**Walking toy robot with sound and light**

**Who and why**
- Children from three years up. Sold mainly online at about 35 USD; parents judge it by the first ten minutes.
- Returns come from broken legs, dead drives and parcel damage.

**What it is**
- An armoured battle robot with a blaster, whose legs visibly stride. Its arms are posed by hand and stay put.

**Targets**
- 100,000 a year; factory cost under 8 USD without cells.
- At least 300 mm tall; with its arms down, inside a carton 390 mm high and 240 mm wide.
- At most 750 g with cells.
- Walks at 40 mm/s or more on smooth floors.
- 4.5 V from household cells, 2 W while walking, 1.5 hours a set.
- One press starts it. In the closed box the same press gives sound and light with the legs still, so returned stock can be checked unopened.

**Abuse**
- A child holds the legs while it runs: no damage.
- 40 N on one foot, from the front, back or side: no damage.
- Five drops from 850 mm onto a hard floor: still walks, no sharp edges.

**Safety**
- EN 71-1, EN IEC 62115, ASTM F963.
- No powered gap may admit a 5 mm rod unless it also admits a 12 mm one.
- Cells reached only with a tool, and the fastener stays with the toy. A reversed cell does no harm.

**Environment**
- Dry rooms, 5 to 40 °C.

**Maker**
- A toy factory with moulding, painting, printing, welding and assembly lines. Suppliers offer die casting, presswork, springs, turned and headed parts, textiles, electronics, motors and packaging.

**Design reasoning**

## What the legs must survive

The working mass is 0.66 kg, so the floor carries 6.5 N. If rolling drag is a tenth of that, walking takes only 0.65 N. Children set the real loads:

- **Legs held:** the motor must keep turning without breaking a crank.
- **40 N on a sole:** the hip is 178 mm up, so it sees 40 × 0.178 = 7.1 N m.
- **Fingers:** the motor closes the gap between thigh and pelvis at every step.

## Striding without balancing

| Way to walk | At the brief's limits | Verdict |
|---|---|---|
| Servos at hips and ankles | Four servos and a controller would take most of 8 USD | Too dear |
| Driven wheels in still feet | Cheapest | The legs don't stride |
| One motor, two opposed cranks, one-way rollers in the feet | One motor, no sensors, both feet on the floor | Chosen |

Each leg is a lever on a hip rod. A crank with 3 mm of throw works in a slot 30 mm above the hip, so the leg swings asin(3/30) = 5.7° each way. The ankle is 141.5 mm below the hip.

A foot fixed to the leg would tilt by the same 5.7° and lift one of its rollers, 77.5 mm apart, by 7.8 mm. So a levelling link runs 16 mm behind each lever, with the same spacing at hip and ankle, and the sole stays level.

The feet pass each other at every step. The legs stand 67 mm apart and each foot is 54.2 mm wide, which leaves 12.8 mm: a 12 mm rod passes, until the play in the hip bores lets each foot lean in by almost 3 mm. Feet 58.2 mm wide would leave only 9 mm, enough to let a finger in and hold it.

The front roller of each foot has a soft tyre and an 18-tooth ratchet. The foot that is pushed back grips; the other rolls on. Allowing 0.3 mm of throw for play, one turn advances 4 × 141.5 × 2.7/30 = 50.9 mm, less one ratchet tooth of 3.1 mm: 48 mm.

## From 7,700 rpm to one step cycle a second

A size 130 motor runs at about 7,700 rpm on 4.5 V and gives 0.7 mN m. Ratios of 2.8, 3.2, 3.2 and 4.4 make 126 : 1, or 61 rpm. At 65 % efficiency the cranks get 0.057 N m. At mid-stroke that is 0.057/0.003 = 19 N on a pin and 19 × 30/141.5 = 4 N at the ankle, against 0.65 N needed.

The motor stands upright above the gears. Lying across, its can and shaft take 34 mm, but the gear case is only 23 mm wide. A crown gear turns the drive through the right angle.

Stalled, this motor would put about 0.32 N m on the cranks, or 107 N on one pin. A clutch therefore slips at 0.1 N m: 33 N on the pin and 7 N at the ankle, at mid-stroke. Its spring pushes the output gear onto four sloping teeth.

The clutch can't help at dead centre. There the lever's head meets crossed ribs in the torso, 0.2 mm beyond its swing, if the leg is forced further out; forced back toward the middle, it loads the crank pin. Nor can it help when both legs are forced the same way at mid-stroke: their torques cancel, the ribs are out of reach, and the crank pins carry the load. With 40 N on each foot that is 40 × 141.5/30 = 189 N a pin.

## Sizing the hip for 40 N

- **Hip rod, 6 mm, C45:** 7,120 N mm / 21.2 mm³ = 336 MPa. Drawn wire yields near 500 MPa.
- **Leg lever, an ABS I-beam:** pushed sideways, its weakest place is just above the ankle hub, at about 1,600 N mm / 48 mm³ = 33 MPa. ABS yields near 40 MPa, but about a sixth lower at 40 °C, which uses up the reserve. At the hip it widens to 20.6 mm and sees 23 MPa. A push at the toe also twists the leg, by 40 × 67.5 = 2,700 N mm; the stress from this is still to be worked out.
- **Stops:** pushed fore and aft, the foot moves without tilting, so the lever's head presses on the ribs with about 40 × 141.5/28 = 202 N. Its side lies flat on them at full swing, which spreads the load over 12 mm of height.
- **Levelling link, ABS, 8 × 4 mm:** it keeps the foot from tipping. A push on the sole from the front squeezes it with 40 × 36.5/16 = 91 N. Pinned fore and aft it buckles at π² × 2,200 × 171/141.5² = 185 N, and sideways, with its ends held square, at the same load. A link of 6 × 2.8 mm would buckle sideways at about 4π² × 2,200 × 11/141.5² = 48 N, and the guide in the thigh adds little.

## Arms that hold a pose

Shoulders and elbows share one flanged peg, trapped between two shells. A 10 × 2 mm rubber ring lies in a 1.6 mm gap, squeezed by a fifth, and gives the friction. The arms have no motor, which serves the cost aim. The blaster is part of the right forearm, so it can't be pulled off.

## Three cells and a boxed demonstration

The drive takes 0.4 A. Sound and light at full strength would add 0.2 A and bring the toy to 2.7 W, so the chip on the board holds these two to 0.04 A together while the motor runs. An AA cell gives roughly 1.2 Ah at 0.6 A and no less at 0.44 A, so 1.2/0.44 = 2.7 hours; an AAA cell would last less than half as long. Three AA cells lie in the back. Two ribs, 6.5 mm apart, stand 0.6 mm proud of each plus contact: the pip passes, the flat end of a reversed cell doesn't.

A slide switch has three places. "On" feeds everything, through a resettable 0.75 A fuse. "Try me" feeds only sound and light, so the legs stay still. The belly button starts either.

One board behind the belly carries the sockets. The back has a five-way plug, the motor three ways, each lamp two. No lead crosses a moving joint; a comb and a shelf keep them off the cranks, and the visor's leads pass through the hollow neck.

## Pieces and how they are made

At 100,000 a year moulds pay for themselves, and relief in the armour costs nothing more per piece.

| Pieces | Material | Process and what it asks |
|---|---|---|
| Torso, battery door, chest ring, button, helmet, arms, muzzle, legs, feet, gearbox | ABS | Injection moulding; mostly 1.5 to 2 mm walls, draft, halves that part on the pivots |
| Levers, links | ABS | Injection moulding, parted in their middle plane |
| Gears, clutch hub, collar, cranks, rollers, pawls | Acetal | Injection moulding; most turn on steel pins or in moulded bores |
| Lens, visor | PC | Injection moulding, clear red |
| Tyres | TPE | Injection moulding, stretched on |
| Crankshaft | C10C | Cold-formed hexagon, 3 mm across flats; it sets the cranks half a turn apart |
| Hip and link rods | C45 | Cut wire, knurled |
| Cell contacts | DC01, nickel plated | Stamping |
| Clutch and cell springs | Spring steel | Coiled |
| Board | FR4 | Machine placed |

The two shin halves fit both legs: two moulds instead of four. Silver thighs, fists and chest ring are painted ABS.

Motor, switches, speaker, lamps, plugs, pins, clips, rubber rings, screws and the door's nut are catalogue goods. The door's waisted screw is bought to size.

## Closing it up, and opening it again

1. Build the clutch on its shaft, load the gearbox, close it and press on the cranks.
2. Fill each foot from below, screw on its sole, pin lever and link to it, then close thigh and shin round them.
3. Slide the legs onto the rods and fit the hip clips.
4. Close the arms and the head.
5. Lay everything into the torso's front, plug in the leads and fit the back with five screws.

Screws, not snaps, hold all the shells but the glued fists, so a failed toy can be opened and repaired. Parents open only the battery door, whose M2.5 screw is captive.

## Against the brief

| Target | Verdict |
|---|---|
| Height and carton | Met: 350 mm tall, between 300 and 390; 212 mm wide with arms down, under 240. Packing against parcel damage has still to be designed |
| 750 g | 660 g estimated; to be weighed |
| 40 mm/s | 49 mm/s worked out; to be tested |
| 4.5 V | Met: 3 × 1.5 V |
| 2 W | Not shown: the drive takes an estimated 0.4 A, and sound and light are held to 0.04 A while the legs move, for 0.44 × 4.5 = 1.98 W, almost without reserve; whether that is loud enough, and whether the drive keeps to 0.4 A, has to be tested |
| 1.5 hours | About 2.7 hours estimated; to be tested |
| One press; legs still in the box | Met by the switching |
| Arms stay put | To be tested |
| Legs held | Clutch slips at 0.1 N m; to be tested |
| 40 N on a foot | Not shown: the rod stays below yield, and the levelling link carries 91 N where it buckles at 185 N, but the lever has no reserve left at 40 °C; crank pins, hip bosses, ankle ears, stops and torso wall to be tested |
| Drops | To be tested |
| 5 mm rod | Missed under the shins' cuffs, where a gap of about 6 mm over the foot opens and closes at every step. Before release it must be closed over the whole swing. Between the feet, 12.8 mm apart, a 12 mm rod passes only while the legs hang straight; leaning in, they leave about 7 mm, so the feet must be narrowed or the hip bores tightened. Lips in the leg arches narrow the gap there to an estimated 4.5 mm; to be probed |
| Cells: tool, captive fastener, reversal | Met: the M2.5 thread is held by the door's 2.2 mm hole, and the ribs stop a reversed cell |
| EN 71-1, EN IEC 62115, ASTM F963 | To be tested; the gaps under the cuffs and between the feet may fail them |
| 5 to 40 °C | Fuse to be tested at 40 °C; lever to be widened |
| 8 USD | Not costed, which must be done before moulds are ordered; one motor, unpowered arms, moulded gears and shared shins serve it |

Weak spots that remain: the gaps under the shins, and between feet that lean in, break the rod rule. Each cuff's edge rises and falls 3 mm, so a fixed rim on the foot would either be struck or leave more than 5 mm, and a wall round the cuff would bar the shin halves, which close from the sides. A cover that follows the swing has to be worked out; the model doesn't have one yet. The crank pins are unprotected when both legs are forced the same way, or one is forced back from dead centre: before release, the pins must be worked out for 189 N and their hexagon seats for 189 × 3 = 567 N mm. The lever has little reserve above the ankle, and its flanges must grow wider there. The fuse holds only about 0.65 A at 40 °C, against 0.44 A running. The drive isn't sealed, so this is a toy for dry rooms.

design.py (build123d, millimetres) builds the pieces and their assembly, and ends with product, the parts list, where each made piece names the folder of its shop programs. Its other words: bodies: what moves as one, the first standing still; joins: how the copies of a body hold; joints: a tree, each at 0 in the pose drawn; stops: copies that meet at the end of a range; loops: pins that close a linkage; couples: gears, screws, belts and cables; followers: pushed along until they touch; rolls: how it runs on the floor; cables: drawn only; order: each copy with the way it comes from, and how far; show: about six seconds of the product at work; along: threaded on before the wire is fixed; yearly: how many are made in a year; spec: the ratings, loads, sizes and flows of such a product; drives: what moves each axis; tools: tool points with their payload. Part 1 of 4:

FILE: design.py
"""Battle-Mech walking toy robot: z up from the floor, x to the robot's left, the face toward -y."""

from functools import cache
from itertools import combinations
from math import acos, asin, atan2, cos, degrees, hypot, pi, radians, sin, tan

from build123d import *


# ---- Mouldings
WALL, PLATE_WALL = 1.6, 2  # torso, and the raised plates of its front
LIMB_WALL = 1.5  # helmet, arms, legs and feet
DRAFT = 1.5
RIB_DRAFT, BORE_DRAFT = 0.55, 0.55
RIB, STRONG_RIB = 1.05, 1.2  # at their tips
EASE_W, EASE_DEPTH = 1.4, 0.4  # against sink, the wall is thinner round the roots of bosses and tall ribs
CORNER, ROOT = 0.8, 0.4  # inside radii: where walls meet, and at the roots of ribs
WINDOW_LEAN = 3.5  # degrees, at the edges of a window along which cavity shuts on core
LEAD_IN = 0.4
LINE_W, LINE_DEPTH = 0.8, 0.5  # panel lines
FAR = 52  # beyond every skin

# ---- Thread-forming screws 2.3 x 8: a boss in one half sits in the tip of a tube of the other
SCREW_D, SCREW_L, SCREW_HEAD, SCREW_HEAD_H = 2.3, 8, 4.4, 1.9
PILOT_D, CLEAR_D, WELL_D = 1.85, 2.6, 4.8
BOSS_D, TUBE_D, SPIGOT, WELL_FLOOR = 4.6, 7, 1, 1.6

# ---- Steel pins and rods
PIN_D, PIN_L = 3, 30  # ISO 2338
SEAT_PLAY, RUN_PLAY, PIN_GRIP = 0.05, 0.15, 0.04  # where a pin lies, what turns on it, and where it is pressed in
LAND = 2.6  # the straight length of a bore; the rest has draft
HIP_ROD_D, HIP_ROD_L, LINK_ROD_L, ROD_CHAMFER = 6, 91, 80, 0.5
ROD_SEAT = 4  # each rod lies in a straight seat at the end of either boss of the gearbox
ROD_GRIP, ROD_KNURL_L = 0.02, 8  # a knurl holds it in the right one
ROD_SLOT = 0.5  # the link rod's seat in the left one is a slot, so much longer toward the hip rod: both go in whatever their distance
CLIP_GROOVE_D, CLIP_D, CLIP_T, CLIP_MOUTH = 5, 11, 0.7, 4.1  # DIN 6799: one outside each leg
SIDE_PLAY = 0.2

# ---- Axes
LEG_X = 33.5
HIP_Y, HIP_Z = -7, 178
ANKLE_Z = 36.5  # inside the cuff of the shin
LINK_GAP = 16  # the levelling link lies behind the lever
CRANK_RISE, CRANK_THROW = 30, 3
SHOULDER_X, SHOULDER_Z = 54, 267
ELBOW_X, ELBOW_Z = 86, 230
FOREARM_DROP, FOREARM_PITCH = 15, 20  # the forearm's axis under the elbow seam, and its slope
ARM_RAISE = {"left": 6, "right": -4}
ARM_TURN_IN = {"left": 7, "right": -3}
ELBOW_SWIVEL = {"left": [-219, 38], "right": [-222, 36]}  # until the forearm meets the back or the belly
LINK_Y = HIP_Y + LINK_GAP
CRANK_Z = HIP_Z + CRANK_RISE
SWING = degrees(asin(CRANK_THROW / CRANK_RISE))

# ---- Swivel of shoulders and elbows: lengths run inward from the face of the wall that holds the peg
PEG_D, PEG_BORE, PEG_WALL, EYE_D = 13.4, 7, 1.8, 13.7
O_RING_BORE, O_RING_CORD, O_RING_AT = 10, 2, 1.3
GROOVE_D, GROOVE_W = 10.5, 2.5  # the ring is squeezed by a fifth, and runs dry
EYE_WALL, EYE_PAD, THRUST = 2.6, 8.5, 7  # the flange bears on ribs that end THRUST inside the wall
FLANGE_D, FLANGE = 18, (THRUST + SIDE_PLAY, 9)
SHOULDER_RIBS = (-5.5, 0, 5.5)  # they stand on the side wall over its whole depth
SWIVEL_GAP = 0.4

# ---- Torso: corners are (x, z, depth from the seam), for the robot's left half
TORSO_TOP = 290
CHEST_RIM = [(SHOULDER_X, 287.5, 0), (SHOULDER_X, 246, 0), (20, TORSO_TOP, 0)]
RIBCAGE_RIM = [(52, 258, 0), (51.5, 228, 0)]
WAIST_RIM = [(44, 242, 0), (43.5, 216, 0), (39, 200, 0)]
PELVIS_RIM = [(41, 212, 0), (47, 207, 0), (49, 198, 0), (49, 160, 0)]
CROTCH_RIM = [(18, 192, 0), (18, 152, 0), (13.5, 147, 0)]
COLLAR_WALL = [(21.5, 282, 0), (25.5, 282, 0), (22, 294.5, 0), (25, 294.5, 0), (22.3, 294, 8), (24.7, 294, 8), (22.8, 284, 27), (24.2, 284, 27)]
SHOULDER_PAD = [(22.3, 268, 0), (47, 268, 0), (22.3, 292, 0), (45, 290.5, 0), (23, 291.3, 15), (43.5, 289.8, 15), (23.5, 282.5, 31), (43.5, 283, 28),
    (23.5, 272, 31), (45, 272, 28)]
PAD_FINS = [[(x - 0.9, 288, 0), (x + 0.9, 288, 0), (x - 0.7, 292.6, 0), (x + 0.7, 292.6, 0), (x - 0.6, 292.2, 8), (x + 0.6, 292.2, 8),
    (x - 0.65, 288.3, 15), (x + 0.65, 288.3, 15)] for x in (39.2, 42.8)]
HIP_STUD = [(46, 183.5, 0), (50.2, 184, 0), (50.2, 188, 0), (46, 188.5, 0), (46, 184, 23), (48.8, 184.5, 22), (48.8, 187.5, 22), (46, 188, 23)]
SHOULDER_PAD_BACK = 0.8  # its depth behind the seam, as a share of that in front
TORSO_FRONT_BLOCKS = [
    [*CHEST_RIM, (52.7, 286.8, 18), (20, 289.5, 15), (52, 278, 32.5), (20, 272, 38.5), (52, 251.5, 32.5), (20, 250, 38.5)],
    [*RIBCAGE_RIM, (50.5, 257, 27), (50, 238, 26), (44, 232, 26), (20, 257, 35.5), (20, 232, 34.5)],
    [*WAIST_RIM, (42.5, 241, 25), (42, 219, 25), (36.7, 205, 22), (14, 241, 34), (14, 203, 32)],
    [*PELVIS_RIM, (38.8, 209, 19), (45.5, 204, 19), (47.5, 196, 25), (47.5, 162, 27), (34, 202, 28), (34, 162, 29.5), (8, 206, 30), (8, 162, 30.5)],
    [*CROTCH_RIM, (16.8, 181, 33), (16.8, 154, 29), (12, 147.8, 27), (14, 190, 29)],
]
TORSO_BACK_BLOCKS = [
    [*CHEST_RIM, (52.7, 286.8, 14), (20, 289.5, 15), (52, 279, 24), (20, 280, 28), (52, 251.5, 24), (20, 250, 28)],
    [*RIBCAGE_RIM, (50.5, 257, 20), (50, 238, 20), (44, 232, 20), (20, 257, 26), (20, 232, 26)],
    [*WAIST_RIM, (42.5, 241, 19), (42, 219, 19), (36.7, 205, 18), (20, 241, 25), (20, 203, 25)],
    [*PELVIS_RIM, (38.8, 209, 18), (45.5, 204, 18), (47.5, 196, 24), (47.5, 162, 26), (34, 202, 26), (34, 162, 27), (8, 206, 27), (8, 162, 27)],
    [*CROTCH_RIM, (16.8, 181, 28), (16.8, 154, 25), (12, 147.7, 23), (14, 190, 25)],
]
COLLAR = [(22.5, 268, 0), (22.5, 287, 0), (21, 285.5, 22), (11, 286, 25), (20.5, 281, 33), (10, 281.5, 36), (20, 273, 39.3), (10, 275, 40),
    (20, 270, 39.3)]
# Plates are (outline, depth, slope across, slope up, bevel, drop of the bevel)
TORSO_MIDDLE_PLATES = [
    ([(14, 234), (12.5, 217), (8, 214)], 39.6, 0, 0.08, 1.2),  # belly
    ([(10.3, 232), (9.3, 218.5), (7.3, 216)], 41.5, 0, 0.08, 0.6),
    ([(15, 213), (19, 208), (16.5, 202), (0, 197.5)], 34.6),  # shield round the button
    ([(11, 213), (13.5, 208.5), (12, 203.5), (0, 200.5)], 36.6, 0, 0, 1),
    ([(3.5, 188.5), (6.3, 181), (4.3, 171.5)], 39, 0, 0.18, 1.2, 3),  # buckle
    ([(9, 167), (13.3, 154.5), (10, 150.5)], 33.4, 0, 0.14, 1.3),  # crotch
]
TORSO_SIDE_PLATES = [
    ([(22, 250), (38.5, 250.3), (35, 238), (30.5, 234), (20, 239)], 38, -0.16, 0, 1.5, 2.5),  # ribs
    ([(15, 235), (22, 235), (39.5, 228), (40.5, 221), (37, 215), (29, 212.5), (15, 217)], 39, -0.33, 0.14, 1.2),  # flank
    ([(6, 191), (23, 193), (35, 192), (35.5, 184), (31, 178.5), (15, 182), (6, 182)], 36, -0.14, 0, 1.6),  # belt
    ([(21, 191), (32, 200), (35, 197), (35, 187)], 33.7, -0.14, 0, 1.6),
    ([(38.5, 202.5), (43, 201), (44.3, 185), (39, 181)], 29.8, -0.3, -0.04, 1),  # hip
]
LEG_ARCH = [(19.2, 140), (18.3, 159), (18.6, 163), (20.5, 167), (24, 170), (29, 172.5), (35, 173.8), (60, 174.2), (60, 140)]
ARCH_LIP = {"front": 25.2, "back": 22.6}  # depth of a lip inside each arch: no 5 mm rod enters the gap that the thigh closes
RING_Z, RING_D, RING_SEAT, LENS_D = 252.5, 52, 39.5, 23
BUTTON_Z, BUTTON_D = 207, 9
# Fine relief is drawn as lines of one width and depth
TORSO_LINES = [
    [(9.5, 275), (9.5, 285.5)], [(41, 282), (41, 289)], [(37.6, 282), (37.6, 289)],
    [(26, 246), (37.5, 247)], [(25, 242.5), (36, 242.5)], [(23, 239.5), (34, 237.8)],
    [(15, 182.6), (15, 191.6)], [(37.5, 191.5), (44.5, 192.5)], [(16.5, 183.2), (27.5, 180.8)],
    [(10.8, 179.6), (14.2, 171.8), (14.4, 160)], [(8.6, 179.6), (6.9, 170.5)],
]
BELT_SLOTS = [[(29, 182.6), (30.2, 181.4), (34.6, 186.4), (33.4, 187.6)], [(32.3, 192.5), (34, 192.5), (34, 197), (32.3, 198)]]
CROTCH_PANEL = [(7.3, 165), (10.8, 154.5)]
TORSO_DIMPLES = [(0, 185.5, 1.3), (40.7, 199.5, 1.8), (-40.7, 199.5, 1.8)]
TORSO_SCREWS = [(36, 277, 16), (34.5, 227, 16), (0, 159, 14)]  # x, z and where boss and tube meet
NECK_KEY, NECK_FLANGE_D, NECK_FLANGE = 12, 29, (286, 287.9)  # the hexagon's corner radius
RING_PEGS, RING_PEG_D, STAKE_D, STAKE_H = (19.5, 3, 30), 2.8, 4.6, 1.1  # radius, count and the first one's angle
# Profiles of the chest ring are (height, radius)
RING_FACE = [(0, 26), (2.6, 25.8), (3.2, 24.2), (4.4, 23.7), (5.8, 20.2), (5.7, 18.4), (4.8, 18), (3.2, 15), (3.2, 13.8), (4.6, 13.2), (4.6, 11.5)]
RING_BACK = [(-1, 24.3), (1.2, 24.2), (2.6, 22.4), (3.8, 19.6), (3.8, 19), (1.3, 15.4), (1.3, 11)]
RING_SPOKE, RING_TICK, RING_TICKS, RING_RIVET_D = (13, 22.5, 3, 6.4), (15.2, 17.2), 12, 2.2
LENS_FLANGE_D, LENS_FLANGE_T, LENS_SIDE, LENS_H, LENS_WALL = 26.5, 1.2, 4.6, 8, 1.5
BUTTON_FACE, BUTTON_FLANGE_D, BUTTON_FLANGE = 38.4, 10.8, (33.2, 34.3)  # depths from the seam
LED_D, LED_FLANGE_D, LED_H, LAMP_POST_D, CHEST_LED = 5, 5.8, 8.6, 8, 35.8  # 5 mm leaded lamp; the depth of its flange's front
CRADLE_X, CRADLE_HALF, CRADLE_PRONG = {"front": 12.6, "back": 17}, 9, 2.5  # forked ribs that hold the gearbox
STEADY_Z, STEADY_HALF = 268, 15
STOP_Z, STOP_HALF, STOP_GAP = (200, 212), 3.5, 0.2  # crossed ribs that the lever's head meets when a leg is forced

# ---- Back of the torso. Depths are from the seam
PACK, PACK_DEPTH = [(30, 287), (31, 214), (25, 208)], 33
BAY_HALF, BAY_Z, BAY_FLOOR = 22.6, (221, 277), 16  # three IEC R6 (AA) cells, 14.5 x 50.5 at most
CELL_D, CELL_L, CELL_PITCH = 14.3, 50.3, 15
CELL_Y = BAY_FLOOR + 7.3
DOOR_HALF, DOOR_Z, DOOR_SCREW_Z = 26, (213.5, 286.6), 282.1
DOOR_CUP_D, DOOR_CUP_DEPTH = 7.8, 2.2  # the screw's head lies flush in it
# The door's screw is captive: its M2.5 thread is driven once through the door's smaller hole, in which its waist then turns
DOOR_SCREW_D, DOOR_SCREW_PITCH, DOOR_SCREW_L, DOOR_SCREW_HEAD, DOOR_SCREW_HEAD_H = 2.5, 0.45, 8, 5, 2.1
WAIST_D, WAIST_L, DOOR_HOLE_D = 1.9, 5, 2.2
NUT_FLATS, NUT_H, NUT_GRIP = 5, 2, 0.08  # ISO 4032, and how much tighter its pocket is
NUT_LUG_X, NUT_LUG_HALF, NUT_LUG_H = (3.1, 4.4), 1.7, 2.3  # two lugs beside the nut's corners, as moulded
NUT_STAKE_X, NUT_STAKE_H = 1.7, 1  # how near to the screw they are staked over, and how high they then stand
DOOR_TAB_X, DOOR_TAB_W, DOOR_TAB_REACH, DOOR_TAB_PLAY = 15, 8, 2, 0.2
CONTACT_T, CONTACT_H, CONTACT_W = 0.5, 12, 6
KEY_GAP, KEY_PROUD, KEY_H = 6.5, 0.6, 9  # ribs beside each plus contact: only the cell's pip passes between them
CELL_MARK, POLE_MARK, POLE_MARK_Z = (4.5, 21, 2, 23.5), 2.3, 16  # half sizes of the cell, its pip and its signs in the floor
TAG_W, TAG_L, TANG_L = 3.6, 6, 4.5  # a terminal's solder tag and a bridge's tang go through the floor, and are bent over
TAG_HOLE, TAG_HOLE_D, TAG_BEND = (0, -4.3), 1.2, 0.25
DIVIDER_H = 2.8
CELL_SPRING_D, CELL_SPRING_WIRE, CELL_SPRING_FREE = 4.6, 0.45, 7.5
SPEAKER_Z, SPEAKER_PANEL, SPEAKER_SLOTS = 189, 29, [(-8.4, 7), (-4.2, 10), (0, 11), (4.2, 10), (8.4, 7)]
SWITCH_AT, SWITCH_PANEL = (30, 193), 28
COMB_X, COMB_Z, COMB_TIP, COMB_SLOT = 21, 220.2, 8.5, 1  # it holds the five leads of the back
BACK_LINES = [[(33, 252), (50, 254)], [(34, 270), (50, 273)], [(22, 182), (44, 181)]]

# ---- Circuit board, behind the belly
BOARD = [(15, 200.5), (15, 209), (26, 217), (26, 240)]  # its wings reach out beside the gearbox
BOARD_T, BOARD_CORNER, BOARD_FRONT = 1.2, 1.5, 25.6
BOARD_SCREW_X, BOARD_SCREW_Z = 14.5, 225
BOARD_BACK = BOARD_FRONT - BOARD_T
SOCKETS = {"back": (5, 22, 221.5), "chest": (2, 22, 235), "motor": (3, -21, 223), "eye": (2, -21, 235)}  # ways, and x and z of the first pin
SOCKET_PITCH, SOCKET_END, SOCKET_SIDES, SOCKET_H, SOCKET_WALL, SOCKET_FLOOR = 2, 1.95, (-2.8, 1.7), 6, 0.5, 1.5  # JST PH
SOCKET_PIN, SOCKET_PIN_ENDS, SOCKET_HOLE_D, PLUG_TOP = 0.5, (-3.4, 5.4), 0.75, 8

# ---- Helmet: corners are (x, z, depth from the seam)
SKULL_RIM = [(11, 349, 0), (22, 346, 0), (26.5, 335, 0), (26, 317, 0), (22.5, 304, 0), (14, 296, 0)]
SKULL_FRONT = [(10, 348.3, 10), (20, 345, 9), (7, 338, 21), (17, 336, 17), (24, 333, 9), (7, 318, 21), (17, 318, 16), (24, 318, 8), (20.5, 305, 8),
    (11, 298, 19)]
SKULL_BACK = [(10, 348.3, 11), (20, 345, 10), (9, 339, 24), (20, 334, 20), (24.5, 333, 10), (9, 316, 25), (20, 317, 20), (24.5, 318, 10),
    (20.5, 305, 12), (10, 299, 17)]
SKULL_EDGE = 6
NECK_D, NECK_TOP = 30, 302
JAW = [(25, 318, 0), (22, 305, 0), (13, 296.4, 0), (24, 317, 9), (22, 311, 12), (11, 312, 22), (12.3, 300, 24), (11, 297, 21), (21, 304, 8)]
BROW = [(0, 323, 0), (26, 331, 0), (24, 340, 0), (0, 344, 0), (24, 334, 15), (17, 333.3, 20), (5, 326, 25), (5, 333, 24.5), (8, 341, 17),
    (21, 338, 12), (0.5, 326, 25), (0.5, 341, 17)]
HORN = [(7, 340, 0), (11, 332, 0), (27, 336, 0), (16.5, 350, 0), (22, 349.5, 0), (17.5, 349.5, 7), (20.5, 349, 7), (9, 341, 17.5), (12.5, 334.5, 21),
    (20.5, 339, 16)]
EAR = [(15, 316, 0), (15, 339, 0), (29, 339, 0), (33.5, 331, 0), (33, 320, 0), (29, 316, 0), (23, 336, 13), (27, 335.5, 12), (31, 328, 9),
    (30.5, 318, 6), (23, 318, 10), (16, 336, 13), (16, 318, 10)]
EAR_FIN = [(28, 322, 0), (28, 341.5, 0), (30.5, 341.5, 0), (35.5, 329, 0), (35, 323, 0), (28.5, 340.5, 3.5), (30, 340.5, 3.5), (34.5, 328.5, 4),
    (34, 324, 4), (28.5, 324, 4)]
JAW_STUD = [(21, 306.5, 0), (26, 307.5, 0), (27.5, 310.5, 0), (26, 314, 0), (21, 315, 0), (22, 308, 6), (25.5, 308.5, 5), (26.5, 310.5, 5),
    (25.5, 313, 5), (22, 314, 6)]
CREST = [(7.5, 324.8, 0), (7.5, 349.6, 0), (4.5, 326, 27), (6, 340, 25), (5, 346.5, 18), (5, 349, 9)]
HELMET_MIDDLE_PLATES = [([(6, 315.5), (10, 311.5), (10.3, 302)], 24.2, 0, -0.08), ([(3.3, 310), (3.3, 303)], 26, 0, -0.08, 0.6),
    ([(12, 300.8), (11, 298.6)], 25.6, 0, 0, 0.7)]  # mouth and chin
HELMET_SIDE_PLATES = [
    ([(10.3, 341), (13, 336.3), (18.7, 339.5), (16.3, 346)], 18.7, -0.36, -0.78, 0.5),  # brow lamp
    ([(5.6, 307), (5.6, 302.8), (7.6, 302.8), (7.6, 307)], 26, 0, 0, 0.5),  # fang
    *(([(21, z), (23.3, z), (23.3, z + 1.4), (21, z + 1.4)], 15, -0.6, 0, 0.4) for z in (320.8, 324.3, 327.8)),  # temple ribs
]
VISOR = [(5.5, 324.3), (11, 330), (16.5, 332), (18.5, 330), (19.5, 321.5), (17, 317.7), (11, 313.6), (6.5, 317)]
HELMET_LINES = [[(13, 302), (21.5, 311)], [(26, 334), (29.5, 320)], [(8.5, 330.6), (12, 333), (19.5, 335.4)], [(4.8, 309.2), (9.2, 309.2)]]
LAMP_STUDS, LAMP_STUD_R = [(15.8, 343), (13.6, 339.8), (16.4, 340.2)], 0.8
EAR_NOTCH = (33.7, 40, 325.3, 326.8)
CREST_PANEL, CREST_DIAL = [(2.8, 331), (2.8, 328)], (0, 337, 3.2)
VISOR_SET_IN, VISOR_T, VISOR_LAP = 0.3, 1.3, 1.2
VISOR_PEG, VISOR_PEG_END = (13, 323), 9.4
HELMET_SCREWS = [(0, 336, 8), (0, 307, 9)]
EYE_LED_Z, EYE_LED = 322, 3  # its height and the depth of its flange
HELMET_BACK_LINES = [[(5, 312), (18, 314)], [(5, 320), (18, 321)], [(5, 328), (18, 328)]]

# ---- Upper arm: corners are (x, z, depth from the seam) of the left one, hanging
# The back half repeats the relief of the front
PAULDRON = [(63, 254, 0), (62.5, 290, 0), (67, 295, 0), (92, 295, 0), (99.5, 282, 0), (100, 254, 0), (68, 294.4, 13), (91, 294.4, 13), (65, 274, 24),
    (96, 276, 23), (64.5, 289, 15), (65, 258, 21), (97, 262, 22), (80, 256.5, 23)]
HUB_X = SHOULDER_X + SWIVEL_GAP
ARM_HUB = [(HUB_X, 251, 0), (HUB_X, 283, 0), (57, 288, 0), (57, 246, 0), (71, 290, 0), (71, 245, 0), (57.5, 286.5, 11), (57.5, 277, 21),
    (57.5, 257, 21), (57.5, 247.5, 12), (70, 288.5, 12), (70, 277, 22), (70, 256, 22), (70, 247, 12), (55, 275, 16), (55, 259, 16)]
BICEP = [(63.5, 264, 0), (63.5, 247, 0), (72.5, ELBOW_Z, 0), (99, ELBOW_Z, 0), (99.5, 264, 0), (65.5, 262, 17), (65.5, 247, 17), (74.5, 230.5, 14.5),
    (97.5, 230.5, 14.5), (98, 262, 18), (84, 254, 21), (86, 230.5, 16.5), (72, 254, 20.5)]
ARM_FLAPS = [
    [(87, 290, 0), (96.5, 290, 0), (106, 278, 0), (103, 270, 0), (87, 268, 0), (89, 288, 15), (95.5, 288, 14), (104.5, 278, 11), (102, 272, 12),
        (96, 276, 21.5), (89, 276, 21.5)],
    [(89, 278, 0), (100.5, 278, 0), (105.3, 267, 0), (103, 248, 0), (89, 248, 0), (100, 275, 14), (104, 267, 11), (102, 249, 11), (98.5, 249, 19),
        (97.5, 263, 21), (91, 263, 21)],
]
ARM_BADGE = ([(70, 279), (74, 275.5), (84, 275.5), (88, 281), (86, 292), (73, 292)], 22.9, 0, -0.55, 0.6)
ARM_DISC, ARM_DISC_TILT = (79, 285, 19.5), 29
ARM_DISC_SHAPE = [(-1.5, 8.3), (0.55, 6.9), (0.55, 5.9), (1.6, 5.2)]  # (height, radius): a stud in a ring
ARM_FINS = [(68.5, 71, 293, 296.2, 11), (58.5, 61.5, 286.5, 290.3, 9)]  # x from and to, z from and to, and depth
FLAP_PANEL = [(97.6, 284.6), (98.8, 285), (103, 278.6), (100.6, 278)]
ARM_RIBS = [(64.9 + 1.8 * k, 243.5 - 3.4 * k, 15.5 - 0.5 * k) for k in range(4)]
ARM_LINES = [[(67.5, 290), (66.7, 278), (70.5, 272)], [(67, 270), (68, 262), (80, 259.5), (93, 264)], [(85.5, 233), (83.5, 254)],
    [(79, 277.4), (79, 261)]]
ARM_SCREWS = [(73, 268, 8), (90, 247, 6)]

# ---- Forearm, from the elbow seam. The elbow's corners are (y, z, half width)
ELBOW_BLOCK = [(-13, -SWIVEL_GAP, 0), (12, -SWIVEL_GAP, 0), (14, -5, 0), (14, -12, 0), (12, -22, 0), (2, -29, 0), (-14, -30, 0), (-18, -12, 0),
    (-12, -0.9, 12), (11, -0.9, 12), (13.5, -5.3, 13.3), (13.5, -12, 13.3), (10.5, -21, 13.3), (1, -27.5, 13), (-13, -28, 13), (-16, -12, 13.5)]
ELBOW_PLATE, ELBOW_PLATE_W = [(-10, -6), (1, -5), (3, -12), (-3, -25), (-11, -24)], (17.6, 15.2)  # on the outer and the inner side
ELBOW_CAP, ELBOW_CAP_D, ELBOW_CAP_H = (-3.5, -11), 7, 1.6
ELBOW_RIBS = [(-12.8, -9.5, z) for z in (-9, -12.2)]
# The others are (reach along the forearm's axis, height over it, half width)
WRIST, FOREARM_TOP = 64, 14
FOREARM = [(2, FOREARM_TOP, 0), (58, FOREARM_TOP, 0), (58, -13, 0), (34, -15, 0), (2, -13, 0), (3, 13.6, 11), (57, 13.6, 11), (57, -12, 12),
    (34, -14, 11.5), (3, -12, 11), (5, 8, 14.3), (36, 8, 15), (36, -8, 15), (5, -8, 14.3), (57, 8, 13.3)]
CUFF = [(53, 14.6), (WRIST, 14.3), (WRIST, -14.3), (53, -14.6)]
CUFF_HALF = 14.8
FOREARM_GUARD = [(14, 4, 0), (15, 16.5, 0), (38, 16.5, 0), (41, 4, 0), (15.5, 16, 11.5), (31, 16, 11), (15.5, 11, 14), (33, 11, 13.5), (15.5, 5, 14),
    (33, 5, 13.5)]
FOREARM_PLATE = ([(18, 5), (42, 4), (46, 0), (42, -4), (18, -5)], 15.8, 0, 0, 0.6)
CUFF_GROOVES = [56.5, 60.5]
FOREARM_RIBS = [*((u, 15, 17.1, 9.5) for u in (17.5, 21)), *((u, -15.4, -10, 13.6) for u in (44, 47.2, 50.4))]  # reach, height from and to, half width
FOREARM_SCREWS = [(12, -2, 2), (49.5, -4, 2)]

# ---- Fist: two halves that part near the back of the hand. Corners are (reach, height, width from their seam)
FIST_SEAM = 6  # two shells, so that the fist is hollow
FIST_NECK, FIST_FLANGE = (9, 9.5), (11.2, 11.4)  # half height and half width
FIST_RIM = [(WRIST + 0.2, 12.4, 0), (87, 12.4, 0), (89.6, 10, 0), (89.3, -10, 0), (86.6, -12.2, 0), (WRIST + 0.2, -12.2, 0)]
FIST_PALM = [(65, 11.6, 17.6), (86.3, 11.6, 17.6), (89, 9.5, 15.6), (88.7, -9.5, 15.6), (86, -11.4, 17.6), (65, -11.4, 17.6)]
FIST_BACK = [(65, 11, 5), (67, 8, 7), (83, 8, 7), (85, 11, 4.5), (89.2, 9.5, 2.8), (88.9, -9.5, 2.8), (85, -11, 4.5), (83, -8, 7), (67, -8, 7),
    (65, -11, 5)]
FINGERS, FINGER_T, FINGER_ROOT, FINGER_W = [(9.3, 90.5), (3.1, 91), (-3.1, 90.7), (-9.3, 90)], 6.6, 74, 19  # height and reach of each
THUMB = [(65.5, 11.5, 0), (83, 11.5, 0), (87, -1, 0), (65.5, -3, 0), (66.5, 10.5, 18), (78, 10.5, 18), (85, 4, 20), (85, 0, 22), (81, -1, 25.5),
    (72, 0, 25.5), (66.5, -2, 19), (79, 4, 25)]
FIST_BACK_LINES, THUMB_LINE = [[(68, height), (82, height)] for height in (-6.2, 0, 6.2)], [(75.5, 8.5), (77.5, 0.6)]
FIST_PEGS, FIST_PEG_D = [(79, 5), (79, -5)], 2.4

# ---- Blaster, moulded in one with the halves of the right forearm. Profiles are (reach, radius)
BLASTER_RISE = 26
BARREL = [(46, 8), (48, 10.5), (81, 11), (82, 13), (88, 13), (89, 9.3), (101, 9), (103, 11), (121, 11), (126, 8.6), (127, 8.3), (134, 8.1),
    (134.3, 5)]
BARREL_ROOM = [(48, 7), (50, 8.8), (82.5, 9.2), (83.6, 11.2), (86.4, 11.2), (87.4, 7.5), (102, 7.2), (104, 9.2), (120.3, 9.2), (125.6, 6.6),
    (128.4, 6.3), (128.5, 4.8), (131, 4.8), (131.2, 5.6), (135, 5.6)]
BLASTER_BODY = [(40, 12.8, 0), (40, 24, 0), (48, 34, 0), (83, 35, 0), (84, 16.5, 0), (62.5, 12.8, 0), (41, 13.1, 8), (41, 23, 9), (50, 31.5, 11),
    (78, 32, 12), (81, 17.3, 12), (51, 18, 12.4), (61, 13.1, 8)]
SIGHT = [(47, 30, 0), (49, 43, 0), (59, 44, 0), (63, 41, 0), (77, 41, 0), (83, 32, 0), (48.5, 31, 8), (50, 42, 7.3), (58.5, 43, 7.3), (76, 40, 5.5),
    (80, 33, 6)]
SIGHT_RIBS = [70, 74.5]
BARREL_RIBS = [105.5, 111, 116.5]
SIDE_POD = [(101, 25, 0), (105, 31, 0), (122, 30, 0), (128, 23, 0), (123, 17, 0), (105, 17.5, 0), (103, 25, 11.5), (107, 29, 13), (119, 28.5, 12.5),
    (125, 23.5, 10.5), (121, 19, 11.5), (107, 19.5, 13)]
UNDER_BARREL, UNDER_BARREL_RISE = [(100, 2.5), (102, 4.2), (135, 4.2), (136.3, 3.3), (136.5, 2)], 15.8
BLASTER_SCREWS = [(117, 23.8, 1)]
MUZZLE_D, MUZZLE_START, MUZZLE_L, MUZZLE_FLUTES = 11, 130.5, 18.5, 8
MUZZLE_KEY, MUZZLE_FLANGE_T = 6.8, 1.7  # the corner radius of its hexagon flange
MUZZLE_CLIP = 1  # one corner is clipped by so much, and leaves room in the pocket for the scar of the gate

# ---- Legs, about the leg's middle plane. Rows are (z, y front, y back, half width, front sweep, back sweep, corner radius)
THIGH_OUTER = [(106, -22, 17, 12, 0.8, 0.8, 3), (126, -25, 20, 12.6, 0.8, 0.8, 3), (146, -26, 21.5, 15.3, 0.8, 0.8, 3),
    (166, -24, 21, 13.8, 0.8, 0.8, 3), (186, -18.5, 18, 8.5, 0.8, 0.8, 3)]
THIGH_INNER_W = [13, 13.6, 14.3, 14.3, 14.2]
THIGH_Z = (108, 179)
THIGH_GROOVES = [162, 154, 146.5, 139.5]
THIGH_NOTCH = (-12.8, 15.5, 172)  # round the gearbox's bosses
LINK_GUIDE_Z, LINK_GUIDE_PLAY = 162, 0.35  # a forked rib holds the link's eye in line with its rod
SHIN = [(36.5, -27, 20, 15, 3, 3, 4), (56, -29, 22.5, 15.5, 4, 4, 4), (75, -35.5, 26, 18, 5, 5, 4), (94, -40, 26, 17.8, 6, 5, 4),
    (113, -34, 23, 16.5, 4, 3, 4)]
SHIN_STRIP, SHIN_STRIP_HALF = 0.8, 7  # the raised strip down its front
SHIN_TOP = 112
KNEE_SOCKET, KNEE_SOCKET_W = [(-22, 104), (17, 104), (19.7, 126), (20.9, 140), (-25.9, 140), (-24.8, 126)], 13.9
GUARD_BACK = [(-25.8, 116), (-28, 133), (-24, 133), (-22, 116)]  # the wall behind the knee guard
# Corners are (y, z, half width)
KNEE_GUARD = [(-28, 133, 0), (-38, 131.5, 0), (-44.5, 99, 0), (-26, 96, 0), (-17, 116, 0), (-28.5, 132.3, 11), (-37.5, 131, 11.3), (-43.5, 100, 9.5),
    (-27, 99, 17), (-20, 116, 17.3), (-38, 116, 13)]
KNEE_CAP = [(-34, 125.5, 0), (-42, 125, 0), (-47.5, 120.5, 0), (-47.5, 110, 0), (-46, 99.5, 0), (-34, 97, 0), (-35, 125, 7), (-42, 124.6, 6.8),
    (-47, 120.3, 7.5), (-47, 110, 8.7), (-45.6, 100, 8.7), (-35, 98, 9.5)]
KNEE, KNEE_DISC = (-7, 112), [(5, 13.6), (18.5, 12.8), (21, 11), (21.3, 6.5), (23.3, 5.5)]  # (half width, radius)
KNEE_NOTCH, KNEE_NOTCHES, KNEE_NOTCH_W = (8.5, 12.5), 6, 2
KNEE_ROOM = [(4, 11.6), (17.6, 11), (19.3, 9.8), (19.5, 5), (21.3, 4)]
CALF = [(-22, 53, 0), (-24, 84, 0), (12, 90, 0), (28.5, 88, 0), (26, 47, 0), (-20, 55, 18), (-22, 82, 20), (0, 82, 21), (24, 86, 18), (22.5, 49, 17),
    (0, 51, 19.5)]
SHIN_RIB = [(-26.5, 53, 0), (-34.5, 80, 0), (-34, 97, 0), (-26, 97, 0), (-20, 52, 0), (-25, 54, 16.7), (-31.5, 80, 19.3), (-31, 95, 19),
    (-28, 95, 19.2), (-22.5, 54, 17)]
ANKLE_GUARD = [(-20, 63, 0), (-30, 62, 0), (-36, 55, 0), (-37, 49, 0), (-35.5, 39, 0), (-20, 38.5, 0), (-21, 62, 10.5), (-29.5, 61.3, 10),
    (-35.5, 54.7, 10.3), (-36.5, 49, 10.5), (-35, 39.5, 10.5), (-21, 39.5, 11)]
ANKLE_BAR = [(-30, 52, 0), (-33, 48, 0), (-33.5, 36, 0), (21.5, 36, 0), (21.5, 51, 0), (-29.5, 51, 18), (-32.5, 47.5, 19), (-33, 36.8, 19.5),
    (18.5, 36.8, 17.5), (18.5, 46, 16.8), (-18, 51, 18)]
ANKLE_CUFF = [(-37.7, 41, 0), (-38, 35.8, 0), (-37.2, 35, 0), (23, 35, 0), (22, 41, 0), (-36.7, 40.4, 20.4), (-37, 36.4, 21.5), (-36.2, 35.6, 21.5),
    (19.5, 35.6, 18), (19, 40.4, 17.5)]
ANKLE_STUD, ANKLE_STUD_SHAPE = (-26, 45), [(12, 5.3), (23, 5), (24.2, 4)]
STUD_FLUTES, STUD_FLUTE_D, STUD_FLUTE_START = 8, 1.5, 21
CUFF_PLATE = [(-36, 36.8, 0), (-38.6, 37, 0), (-38.4, 39.8, 0), (-36, 40, 0), (-36, 37, 7.5), (-38.2, 37.2, 7.2), (-38, 39.6, 7.2), (-36, 39.8, 7.5)]
HEEL_PEG, HEEL_PEG_D, HEEL_PEG_END = (15, 43.5), 2.4, 20
ANKLE_STUD_ROOM = [(10, 3.4), (22.3, 3)]
ANKLE_PLAY, ANKLE_SOCKET_TOP = 0.6, 37.4  # round the foot's neck
SHIN_LINES = [[(-16, 79), (-4, 75), (10, 77), (20, 82)], [(8, 54), (9, 73)], [(-22, 97), (-14, 89), (8, 92), (16, 99)], [(-39.5, 104), (-29, 117)]]
SHIN_DIMPLES = [(2, 81, 1.4), (-29.3, 82, 1)]
LEVER_WEB = 0.8  # half of it
THIGH_SCREWS = [(HIP_Y, 131, -LEVER_WEB), (HIP_Y, 167, -LEVER_WEB)]
SHIN_SCREWS = [(HIP_Y, 60, -LEVER_WEB), (HIP_Y, 84, -LEVER_WEB), (-22, 72, 4)]

# ---- Lever and levelling link
# The lever's flanges follow the bending moment of a sideways push on the foot. Rows are (z, half size)
LEVER_ALONG = [(ANKLE_Z, 3.1), (52, 6.5), (186, 6.5), (200, 9.5), (216, 7.9), (218.4, 5.5)]
LEVER_ACROSS = [(ANKLE_Z, 4.6), (105, 8.6), (140, 9.9), (172, 10.3), (179, 8.7), (200.3, 2.9), (218.4, 2.9)]
LEVER_FLANGE, LEVER_HIP_FLANGE, LEVER_WAIST_Z = 1.7, 2.1, 145
LEVER_RAIL_POCKET = [(5.2, 200.5), (7.8, 200.5), (6.4, 215.5), (5.2, 215.5)]
LINK_W, LINK_HALF = 8, 2
HUB_D, HIP_HUB_D = 6.6, 10
HIP_HUB, LINK_HUB, ANKLE_HUB = 10, 6.5, 12.4  # half lengths
CRANK_PIN_D, CRANK_PIN_CORE, CRANK_SLOT, SLOT_SPARE = 7, 3.4, 7.25, 0.9
CLIP_X = LEG_X + HIP_HUB + SIDE_PLAY

# ---- Foot: corners are (x, y, height over the sole's rim)
SOLE_UNDER, SOLE_RIM = 2, 9  # the rollers stand out under the sole
SOLE_LIP = 0.3  # round the foot shell; a 12 mm rod still passes between the feet
FOOT_RIM = [(20.5, -74.5, 0), (26.3, -63, 0), (26.8, -46, 0), (25, -8, 0), (16.5, 38, 0)]  # the heel
FOOT_TOP = [(19.4, -71.8, 8), (17.5, -66, 14.5), (20.5, -47, 20), (20, -8, 19), (15.3, 34, 11), (17, 17, 18), (11, 37.9, 3)]
FOOT_STRAP = [(27.1, -48.5, 0), (27, -43, 0), (21.3, -47.2, 20.4), (21.3, -43.8, 20.4)]
TOE_VENTS = [(-65 + 2.6 * k, 13 + 0.3 * k, 17.3 + 0.4 * k, 15.7 + 0.75 * k) for k in range(7)]  # y, x from, x to and height of each rib
TOE_WINDOW = [(10, -49.5), (8.5, -60)]
FOOT_RIBS, FOOT_RIB_W, FOOT_RIB_H = [[(19.6, -32), (29, -36.5)], [(19.4, -18.5), (28, -23)], [(19, -5), (27, -9.5)]], 1.6, 0.55
# The neck follows the inside of the shin's cuff and leaves no ledge under it; its sides rise into ears for the two ankle pins
FOOT_NECK = [(0, -35.6), (17.2, -34.7), (17.2, -20), (PIN_L / 2, -14), (PIN_L / 2, 14), (12.8, 16), (0, 16.4)]
NECK_ROOM, NECK_ROOT = [(15.8, -33.4), (15.8, -20.2), (ANKLE_HUB + 0.1, -12), (ANKLE_HUB + 0.1, 14.4)], 0.6  # and the radius at the neck's foot
NECK_RIM_Z, EAR_TOP_Z, EAR_Y, GUSSET_Z = 35.4, 41, (-14.5, -10.5, 11.5, 13.8), 19  # gussets stand under the ears
FOOT_SCREWS = [(0, -66, 2), (0, -22, 3), (0, 14.5, 3)]
# Rollers, ratchet and pawl
FRONT_AXLE, REAR_AXLE, PAWL_PIVOT = (-49, 9), (28.5, 7.5), (-34, 17)  # y and z
ROLLER_HALF, ROLLER_RIM = 10.5, 10  # half lengths of hub and rim
GATE_FLUTE_D, GATE_FLUTE = 2.6, 0.6  # a flute along the rear roller sinks the scar of its gate under the tread
TYRE_T, TYRE_GRIP, TYRE_X = 2, 0.45, (-8.5, 5)
RATCHET_TEETH, RATCHET_R, RATCHET_X = 18, (6.4, 7.6), (TYRE_X[1], ROLLER_RIM)
PAWL_X, PAWL_LIFT = (6.8, 9.8), 36  # its nose then meets the foot shell
PAWL_BAR_D, PAWL_PEG_D, PAWL_PEG_END = 3.8, 2.85, 13
FORK_X, FORK_W, FORK_PRONG, KEEPER_X, KEEPER_D = 11.3, 8, 2, 12.4, 2.2
PIN_END, PIN_STOP = PIN_L / 2 + 0.3, 1.2

# ---- Gearbox. The shafts lie along x, one above the other
MODULE, PRESSURE_ANGLE, SHIFT, BACKLASH = 0.5, 20, 0.4, 0.08
ADDENDUM, DEDENDUM = 1.2, 1.4  # in modules: long teeth stay in mesh through the play of pins and journals
PINION_TEETH, CROWN_TEETH, WHEEL_TEETH, OUTPUT_TEETH = 10, 28, 32, 44
RATIO = CROWN_TEETH * WHEEL_TEETH**2 * OUTPUT_TEETH / PINION_TEETH**4
THIRD_Z = CRANK_Z + MODULE * (PINION_TEETH + OUTPUT_TEETH) / 2
SECOND_Z = THIRD_Z + MODULE * (PINION_TEETH + WHEEL_TEETH) / 2
CROWN_Z = SECOND_Z + MODULE * (PINION_TEETH + WHEEL_TEETH) / 2
MOTOR_RPM, MOTOR_TORQUE, EFFICIENCY, CLUTCH_SLIP = 7700, 0.0007, 0.65, 0.1  # running at 4.5 V; torques in N m
WHEEL_T, COMPOUND_L, COMPOUND_HUB_D, COMPOUND_HUB_L = 2.5, 7.5, 3.8, 3.8
SECOND_X, THIRD_X, OUTPUT_X = -1, 2.3, (6.5, 9.5)
CROWN_X = (-9, -4.9, -3.3, 2)  # the end of its hub, its back, the root of its teeth and the end of its pinion
CROWN_TOOTH = [(6.8, 0.84, 0.39), (7.2, 1.03, 0.31), (7.7, 1.14, 0.21)]  # radius, and thickness at the foot of the flank and at the tip
CROWN_TOOTH_H, CROWN_FLANK_H, CROWN_PLAY = 1.2, 0.8, 0.05  # the play behind it, which its teeth take up
GEAR_PIN_D, GEAR_PIN_L, GEAR_BORE, GEAR_BOSS_D = 2, 26, 2.12, 4.6  # ISO 2338
GATE_R, GATE_ROOM_D, GATE_ROOM, THRUST_BOSS_D = 1.7, 5, 0.6, 6.6  # each gear is gated on its pinion's end, and the scar runs in a recess
MOTOR_Z, PINION_L, PINION_DROP = 255.5, 5, 7.3
CASE_WALL, CASE_W, MOTOR_CASE_W, MOTOR_CASE_HALF = 1.6, 11.6, 9.3, 12
CASE = [(-20.6, 180), (-14, 172), (0, 172), (6.6, 190), (6.6, 250), (-20.6, 250)]
CASE_FOOT = [(-12, 172.3), (13, 172.3), (15, 175), (15, 181), (4, 192), (-12, 192)]
CASE_HEAD = [(-23.7, 243), (-18, 236), (4, 236), (9.7, 243), (9.7, MOTOR_Z), (-23.7, MOTOR_Z)]
CASE_SCREWS = [(HIP_Y, 189, 0), (HIP_Y - 12, 248, 0), (HIP_Y + 12, 248, 0)]
HIP_BOSS_D, LINK_BOSS_D = 9.2, 6.4
HIP_BOSS_END, LINK_BOSS_END = LEG_X - HIP_HUB - SIDE_PLAY, LEG_X - LINK_HUB - SIDE_PLAY
SHELF_Z, SHELF_Y, SHELF_END = 217, (-18, 5), 29.5  # it keeps the slack of the back's leads off the crank
SHAFT_FLATS, SHAFT_L, SHAFT_CHAMFER, SHAFT_GRIP, SHAFT_SEAT = 3, 54, 0.3, 0.05, 6  # a hexagon: it clocks the cranks
JOURNAL_D, JOURNAL_PLAY, JOURNAL_X, BEARING_WALL = 9, 0.16, (9.5, 12.5), 1.6
CRANK_X, CRANK_D = (13.2, 27.8, 30.3, 36.4), 14  # hub's end, clear of the clutch hub's gate; the disc's two faces and the pin's end
CLUTCH_TOOTH, CLUTCH_TOOTH_R = (0.9, 1.05, 0.3), (2.9, 4.3)  # height, and half width at the root and at the tip
SLEEVE_D, SLEEVE_PLAY, GEAR_HUB_D, GEAR_HUB_X = 6, 0.08, 8.4, 2.5
COLLAR_D, COLLAR_X = 9.9, -8.3
CLUTCH_SPRING_D, CLUTCH_SPRING_WIRE, CLUTCH_SPRING_FREE = 8, 0.8, 15.3
CLUTCH_SPRING_L = GEAR_HUB_X - COLLAR_X

# ---- Bought units
MOTOR_D, MOTOR_FLATS, MOTOR_L, MOTOR_CAP, MOTOR_TABS = 20.1, 15.1, 25, 5, 3  # size 130
MOTOR_BOSS_D, MOTOR_BOSS_H, MOTOR_SHAFT_D, MOTOR_SHAFT_L, MOTOR_TAB_X = 6.1, 1.6, 2, 9, 6.6
SPEAKER_D, SPEAKER_H, SPEAKER_OPEN, SPEAKER_GASKET, SPEAKER_TRAY, SPEAKER_FLOOR_D, SPEAKER_CUP_D = 28, 5, 24, 0.6, 2.6, 22, 13.5
TACT_W, TACT_BODY_H, TACT_H, TACT_KNOB_D, TACT_HEAD, TACT_LEGS, TACT_TRAVEL = 6, 3.5, 7.3, 3.5, 2.4, (6.5, 4.5), 0.25
SWITCH_L, SWITCH_W, SWITCH_H, SWITCH_LEVER, SWITCH_STEP = 12.6, 4.3, 4, (2, 1.5, 5), 2  # off, try me, on
SWITCH_PINS, SWITCH_TRAVEL = {"off": -4, "common": -2, "try me": 2, "on": 4}, 2 * SWITCH_STEP


# ---- Shaping tools
class Side:
    """One side of a parting plane: u and v lie in the plane, w is the height along the mould's pull."""

    def __init__(self, u, v, w, origin=(0, 0, 0)):
        self.u, self.v, self.w, self.origin = (Vector(a) for a in (u, v, w, origin))

    def __call__(self, u, v, w=0.0):
        return self.origin + self.u * u + self.v * v + self.w * w

    def facing(self, u, v, w):
        """The place of a part that stands there with its z along w."""
        return Location(Plane(self(u, v, w), self.u, self.w))


FRONT, BACK = (Side((1, 0, 0), (0, 0, 1), (0, way, 0)) for way in (-1, 1))
LEFT, RIGHT = (Side((0, 1, 0), (0, 0, 1), (way, 0, 0)) for way in (1, -1))
UP = Side((1, 0, 0), (0, 1, 0), (0, 0, 1))
HANDS = {"left": 1, "right": -1}


def flipped(points):
    return [(-u, *rest) for u, *rest in points]


def whole(points):
    """A symmetric outline from its half."""
    return [*points, *flipped([p for p in points if p[0]])[::-1]]


def pair(*outlines):
    """Each outline and its mirror image."""
    return [points for half in outlines for points in (half, flipped(half))]


def box(u0, u1, v0, v1):
    return [(u0, v0), (u1, v0), (u1, v1), (u0, v1)]


def ring_of(u, v, radius, count, start=0):
    return [(u + radius * cos(a), v + radius * sin(a)) for a in (radians(start + 360 * k / count) for k in range(count))]


def grown(outline, by):
    """The outline with every side moved outward."""
    points = [Vector(*p[:2]) for p in outline]
    turn = 1 if sum(a.cross(b).Z for a, b in zip(points, points[1:] + points[:1])) > 0 else -1
    normals = [(b - a).normalized().cross(Vector(0, 0, turn)) for a, b in zip(points, points[1:] + points[:1])]
    moved = [p + (m + n) * (by / (1 + m.dot(n))) for p, m, n in zip(points, normals[-1:] + normals, normals)]
    return [(p.X, p.Y) for p in moved]


def stroke(line, width=LINE_W):
    """The outline of a line drawn with a flat pen."""
    points = [Vector(*p) for p in line]
    normals = [(b - a).normalized().cross(Vector(0, 0, 1)) for a, b in zip(points, points[1:])]
    across = [(m + n) * (width / 2 / (1 + m.dot(n))) for m, n in zip(normals[:1] + normals, normals + normals[-1:])]
    rim = [p + a for p, a in zip(points, across)] + [p - a for p, a in zip(points, across)][::-1]
    return [(p.X, p.Y) for p in rim]


def prism(side, outline, w0, w1, draft=RIB_DRAFT):
    """An outline at w0 drawn out to w1, growing by the draft on its way."""
    near = [side(*p[:2], w0) for p in outline]
    far = [side(*p, w1) for p in grown(outline, abs(w1 - w0) * tan(radians(draft)))]
    walls = [[near[k - 1], near[k], far[k], far[k - 1]] for k in range(len(near))]
    return Solid(Shell([Face(Wire.make_polygon(loop)) for loop in (near, far, *walls)])).fix()


def cavity(side, outline, floor, mouth, radius=CORNER):
    """A drafted pocket, rounded along its floor and up its corners."""
    pocket = prism(side, outline, floor, mouth)
    return pocket.fillet(radius, [edge for edge in pocket.edges() if abs((edge.center() - side.origin).dot(side.w) - mouth) > 0.01])


def post(side, at, d, w0, w1, draft=RIB_DRAFT):
    """A round of diameter d at w0 drawn out to w1, growing by the draft on its way."""
    start = Plane(side(*at, w0), side.u, side.w * (1 if w1 > w0 else -1))
    if not draft:
        return Solid.make_cylinder(d / 2, abs(w1 - w0), start)
    return Solid.make_cone(d / 2, d / 2 + abs(w1 - w0) * tan(radians(draft)), abs(w1 - w0), start)


def turned(start, way, profile, seam):
    """A profile of (length, radius) revolved about the line that leaves start along way."""
    start, way, seam = Vector(start), Vector(way), Vector(seam)
    rim = [(profile[0][0], 0), *profile, (profile[-1][0], 0)]
    rim = [p for p, before in zip(rim, rim[-1:] + rim) if p != before]
    return Solid.revolve(Face(Wire.make_polygon([start + way * s + seam * r for s, r in rim])), 360, Axis(start, way))


def disc(side, at, profile):
    """A round boss or hole along the pull, from a profile of (height, radius)."""
    return turned(side(*at), side.w, profile, side.u)


def slotted(side, at, profile, longer):
    """A slot along u, from a profile of (height, radius)."""
    ends = [disc(side, (at[0] + way * longer / 2, at[1]), profile) for way in (1, -1)]
    outline = [*((r, w) for w, r in profile), *((-r, w) for w, r in profile[::-1])]
    middle = Face(Wire.make_polygon([side(at[0] - longer / 2, at[1] + v, w) for v, w in outline]))
    return Solid.extrude(middle, side.u * longer).fuse(*ends)


def bore(at, half, d=PIN_D):
    """A running hole for a pin along x, straight in the middle and opening toward both ends, with lead-ins."""
    radius = (d + RUN_PLAY) / 2
    mouth = radius + (half - LAND / 2) * tan(radians(BORE_DRAFT))
    end = [(LAND / 2, radius), (half - LEAD_IN, mouth), (half + 0.1, mouth + LEAD_IN)]
    return disc(LEFT, at, [*flipped(end)[::-1], *end])


def hexagon(u, v, flats):
    return ring_of(u, v, flats / 2 / cos(pi / 6), 6)

def block(side, corners, edge=0.0, inset=0.0):
    """A faceted armour block over corners (u, v, w), its edges rounded; with inset, the room inside it.
    It runs on past the parting plane, where the finished half is cut off."""
    facets = []
    hull = ConvexPolyhedron([side(*c) for c in corners], mode=Mode.PRIVATE)
    for face in sorted(hull.faces(), key=lambda f: -f.area):
        normal = face.normal_at()
        on_rim = sum((v.center() - side.origin).dot(side.w) < 0.01 for v in face.vertices()) > 1
        if normal.dot(side.w) > -0.999 and all(normal.get_angle(n) > (0.1 if on_rim else 5) for n, _ in facets):
            facets.append((normal, normal.dot(face.center()) - max(edge, inset)))
    facets.append((-side.w, 0.5 + inset - side.w.dot(side.origin)))
    points = []
    for (a, p), (b, q), (c, r) in combinations(facets, 3):
        if abs(volume := a.dot(b.cross(c))) > 1e-9:
            point = (b.cross(c) * p + c.cross(a) * q + a.cross(b) * r) / volume
            if all(n.dot(point) < reach + 1e-7 for n, reach in facets) and all((point - old).length > 1e-5 for old in points):
                points.append(point)
    faces = []
    for normal, reach in facets:
        loop = [p for p in points if abs(normal.dot(p) - reach) < 1e-6]
        if len(loop) > 2:
            flat = Plane(sum(loop, Vector()) / len(loop), z_dir=normal)
            loop.sort(key=lambda p: atan2((p - flat.origin).dot(flat.y_dir), (p - flat.origin).dot(flat.x_dir)))
            faces.append(Face(Wire.make_polygon(loop)))
    core = Solid(Shell(faces)).fix()
    return core.offset_3d([], edge - inset) if edge > inset else core


def armour(side, corners, edge, inset=0.0):
    """A block with rounded edges; with inset, the room inside it, whose corners are rounded too."""
    return block(side, corners, max(edge, inset + CORNER) if inset else edge, inset)


def plate(outline, w, du=0.0, dv=0.0, bevel=0.8, drop=None):
    """The corners of an armour plate: its top is w high at the outline's first corner and rises by du and dv a
    millimetre; a bevel runs round it, and drafted sides go down to the parting."""
    top = [(u, v, w + du * (u - outline[0][0]) + dv * (v - outline[0][1])) for u, v in outline]
    skirt = [(*p, corner[2] - (drop or bevel)) for p, corner in zip(grown(outline, bevel), top)]
    foot = [(*p, 0) for p in grown(outline, bevel + max(corner[2] for corner in top) * tan(radians(DRAFT)))]
    return [*top, *skirt, *foot]


def tray(outline, w):
    """The corners of a plain drafted box."""
    return [*((*p, 0) for p in outline), *((*p, w) for p in grown(outline, -w * tan(radians(DRAFT))))]


def plates(middle=(), sides=()):
    """The corners of symmetric plates, given by their halves, and of plates that stand on both sides."""
    return [*(plate(whole(half), *rest) for half, *rest in middle), *pair(*(plate(*sizes) for sizes in sides))]


def lofted(side, rows, inset=0.0):
    """A smooth half limb through rows (v, u front, u back, w, front sweep, back sweep, corner radius)."""
    sections = []
    for v, u0, u1, w, sweep0, sweep1, radius in rows:
        lean0, lean1, top = sweep0 / w, sweep1 / w, w - inset
        u0, u1 = u0 + inset * hypot(1, lean0), u1 - inset * hypot(1, lean1)
        low = -1 - inset
        corners = [(u0 + lean0 * low, low), (u0 + lean0 * top, top), (u1 - lean1 * top, top), (u1 - lean1 * low, low)]
        a, b, c, d = (side(u, v, height) for u, height in corners)
        edges, last = [], a
        for before, corner, after in ((a, b, c), (b, c, d)):
            into, out = (corner - before).normalized(), (after - corner).normalized()
            cut = (radius - inset) * tan(radians(into.get_angle(out)) / 2)
            edges += [Edge.make_line(last, corner - into * cut), Edge.make_tangent_arc(corner - into * cut, into, corner + out * cut)]
            last = corner + out * cut
        sections.append(Wire([*edges, Edge.make_line(last, d), Edge.make_line(d, a)]))
    return Solid.make_loft(sections)


def scribed(skin, side, outlines, depth=LINE_DEPTH, above=3):
    """What panel lines and shallow panels take out of a skin: they follow its surface at an even depth."""
    pens = [prism(side, outline, above, FAR, 0) for outline in outlines]
    return Part().fuse(*pens).cut(skin.moved(Location(side.w * -depth)))


def blended(body, feature, radius, mode=Mode.ADD, where=None):
    """The body with a feature added to it or taken from it, and the seam between them rounded: all of it, or the edges that where picks."""
    both = body.fuse(feature) if mode == Mode.ADD else body.cut(feature)
    return both.fillet(radius, list(filter(where, new_edges(body, feature, combined=both)))) if radius else both


def shell(side, skin, rooms, inside=(), eased=(), rooted=()):
    """A half shell: the skin cut off at the parting and hollowed by the rooms, with bosses and ribs left standing in them.
    Within the eased spots the rooms reach a little further. rooted: bosses and ribs as (features, radius at their roots)."""
    stock = skin.fuse(prism(side, box(-400, 400, -400, 400), -0.2, -30, 0))
    hollow = prism(side, box(-410, 410, -410, 410), 0, -31, 0).fuse(*rooms)
    if eased:
        hollow = hollow.fuse(*(hollow.moved(Location(side.w * EASE_DEPTH)) & Compound(eased)).solids())
    if inside:
        hollow = hollow.cut(*inside)
    for features, radius in rooted:
        for feature in features:
            hollow = blended(hollow, feature, radius, Mode.SUBTRACT)
    return stock.cut(hollow)


def rib(side, outline, tip=0.0):
    return prism(side, outline, tip, FAR)


def boss(side, u, v, meet):
    """A screw boss, cored down to the wall; it meets the other half's tube at the height meet."""
    return post(side, (u, v), BOSS_D, meet - SPIGOT, FAR).cut(post(side, (u, v), PILOT_D, meet - SPIGOT - 0.2, FAR + 1, -BORE_DRAFT))


def tube(side, u, v, meet):
    return post(side, (u, v), TUBE_D, -meet, FAR)


def well(side, u, v, meet):
    """The bore of a tube: a socket for the boss, the clearance hole and the well for the screw's head."""
    socket, floor, seat = BOSS_D / 2 + 0.12, SPIGOT - meet, SPIGOT + WELL_FLOOR - meet
    mouth = WELL_D / 2 + (FAR - seat) * tan(radians(RIB_DRAFT))
    return disc(side, (u, v), [(-meet - 0.3, socket + 0.4), (0.3 - meet, socket), (floor, socket), (floor, CLEAR_D / 2), (seat, CLEAR_D / 2),
        (seat, WELL_D / 2), (FAR, mouth)])


def screw_posts(side, screws, wells):
    return [(tube if wells else boss)(side, *screw) for screw in screws]


def boss_roots(side, screws, wells=False):
    return [] if wells else [post(side, (u, v), BOSS_D + 2 * EASE_W, 2, FAR, 0) for u, v, _ in screws]


def screw_places(side, screws):
    """Where the screws sit in the half that has the wells."""
    return [side.facing(u, v, SPIGOT + WELL_FLOOR - meet) for u, v, meet in screws]


def other_hand(piece):
    with BuildPart() as mirrored:
        add(piece.mirror(Plane.YZ))
    return mirrored.part


# ---- Swivel
def peg(side, at, way):
    """The flanged peg, with the groove of its friction ring; its flat faces are coned for draft."""
    groove, land, flange = GROOVE_D / 2, PEG_D / 2, FLANGE_D / 2
    start, end = O_RING_AT - GROOVE_W / 2, O_RING_AT + GROOVE_W / 2
    profile = [(-1.5, land), (start, land), (start + 0.05, groove), (end - 0.05, groove), (end, land), (FLANGE[0] - 0.05, land), (FLANGE[0], flange),
        (FLANGE[1] - 0.2, flange), (FLANGE[1], 2)]
    return turned(side(*at), way, profile, -side.w)


def peg_bore(side, at, way):
    step, wide = O_RING_AT + GROOVE_W / 2 + PEG_WALL, PEG_D / 2 - PEG_WALL
    return turned(side(*at), way, [(-4, PEG_BORE / 2), (step - 0.5, PEG_BORE / 2), (step, wide), (FLANGE[1] + 0.5, wide)], -side.w)


def eye(side, at, way):
    return turned(side(*at), way, [(-0.6, EYE_D / 2), (THRUST + 0.6, EYE_D / 2)], -side.w)


# ---- Torso
def torso_blocks(side, inset=0.0):
    blocks, share = (TORSO_FRONT_BLOCKS, 1) if side is FRONT else (TORSO_BACK_BLOCKS, SHOULDER_PAD_BACK)
    pad = [(x, z, depth * share) for x, z, depth in SHOULDER_PAD]
    return [armour(side, corners, 1.2, inset) for corners in [*map(whole, blocks), *pair(pad)]]


def chest_plates(inset=0.0):
    seat = post(FRONT, (0, RING_Z), RING_D - 1.4 - 2 * inset, RING_SEAT - min(inset, WALL), 20, DRAFT)
    return [seat, *(armour(FRONT, corners, 0, inset) for corners in [whole(COLLAR), *plates(TORSO_MIDDLE_PLATES, TORSO_SIDE_PLATES)])]
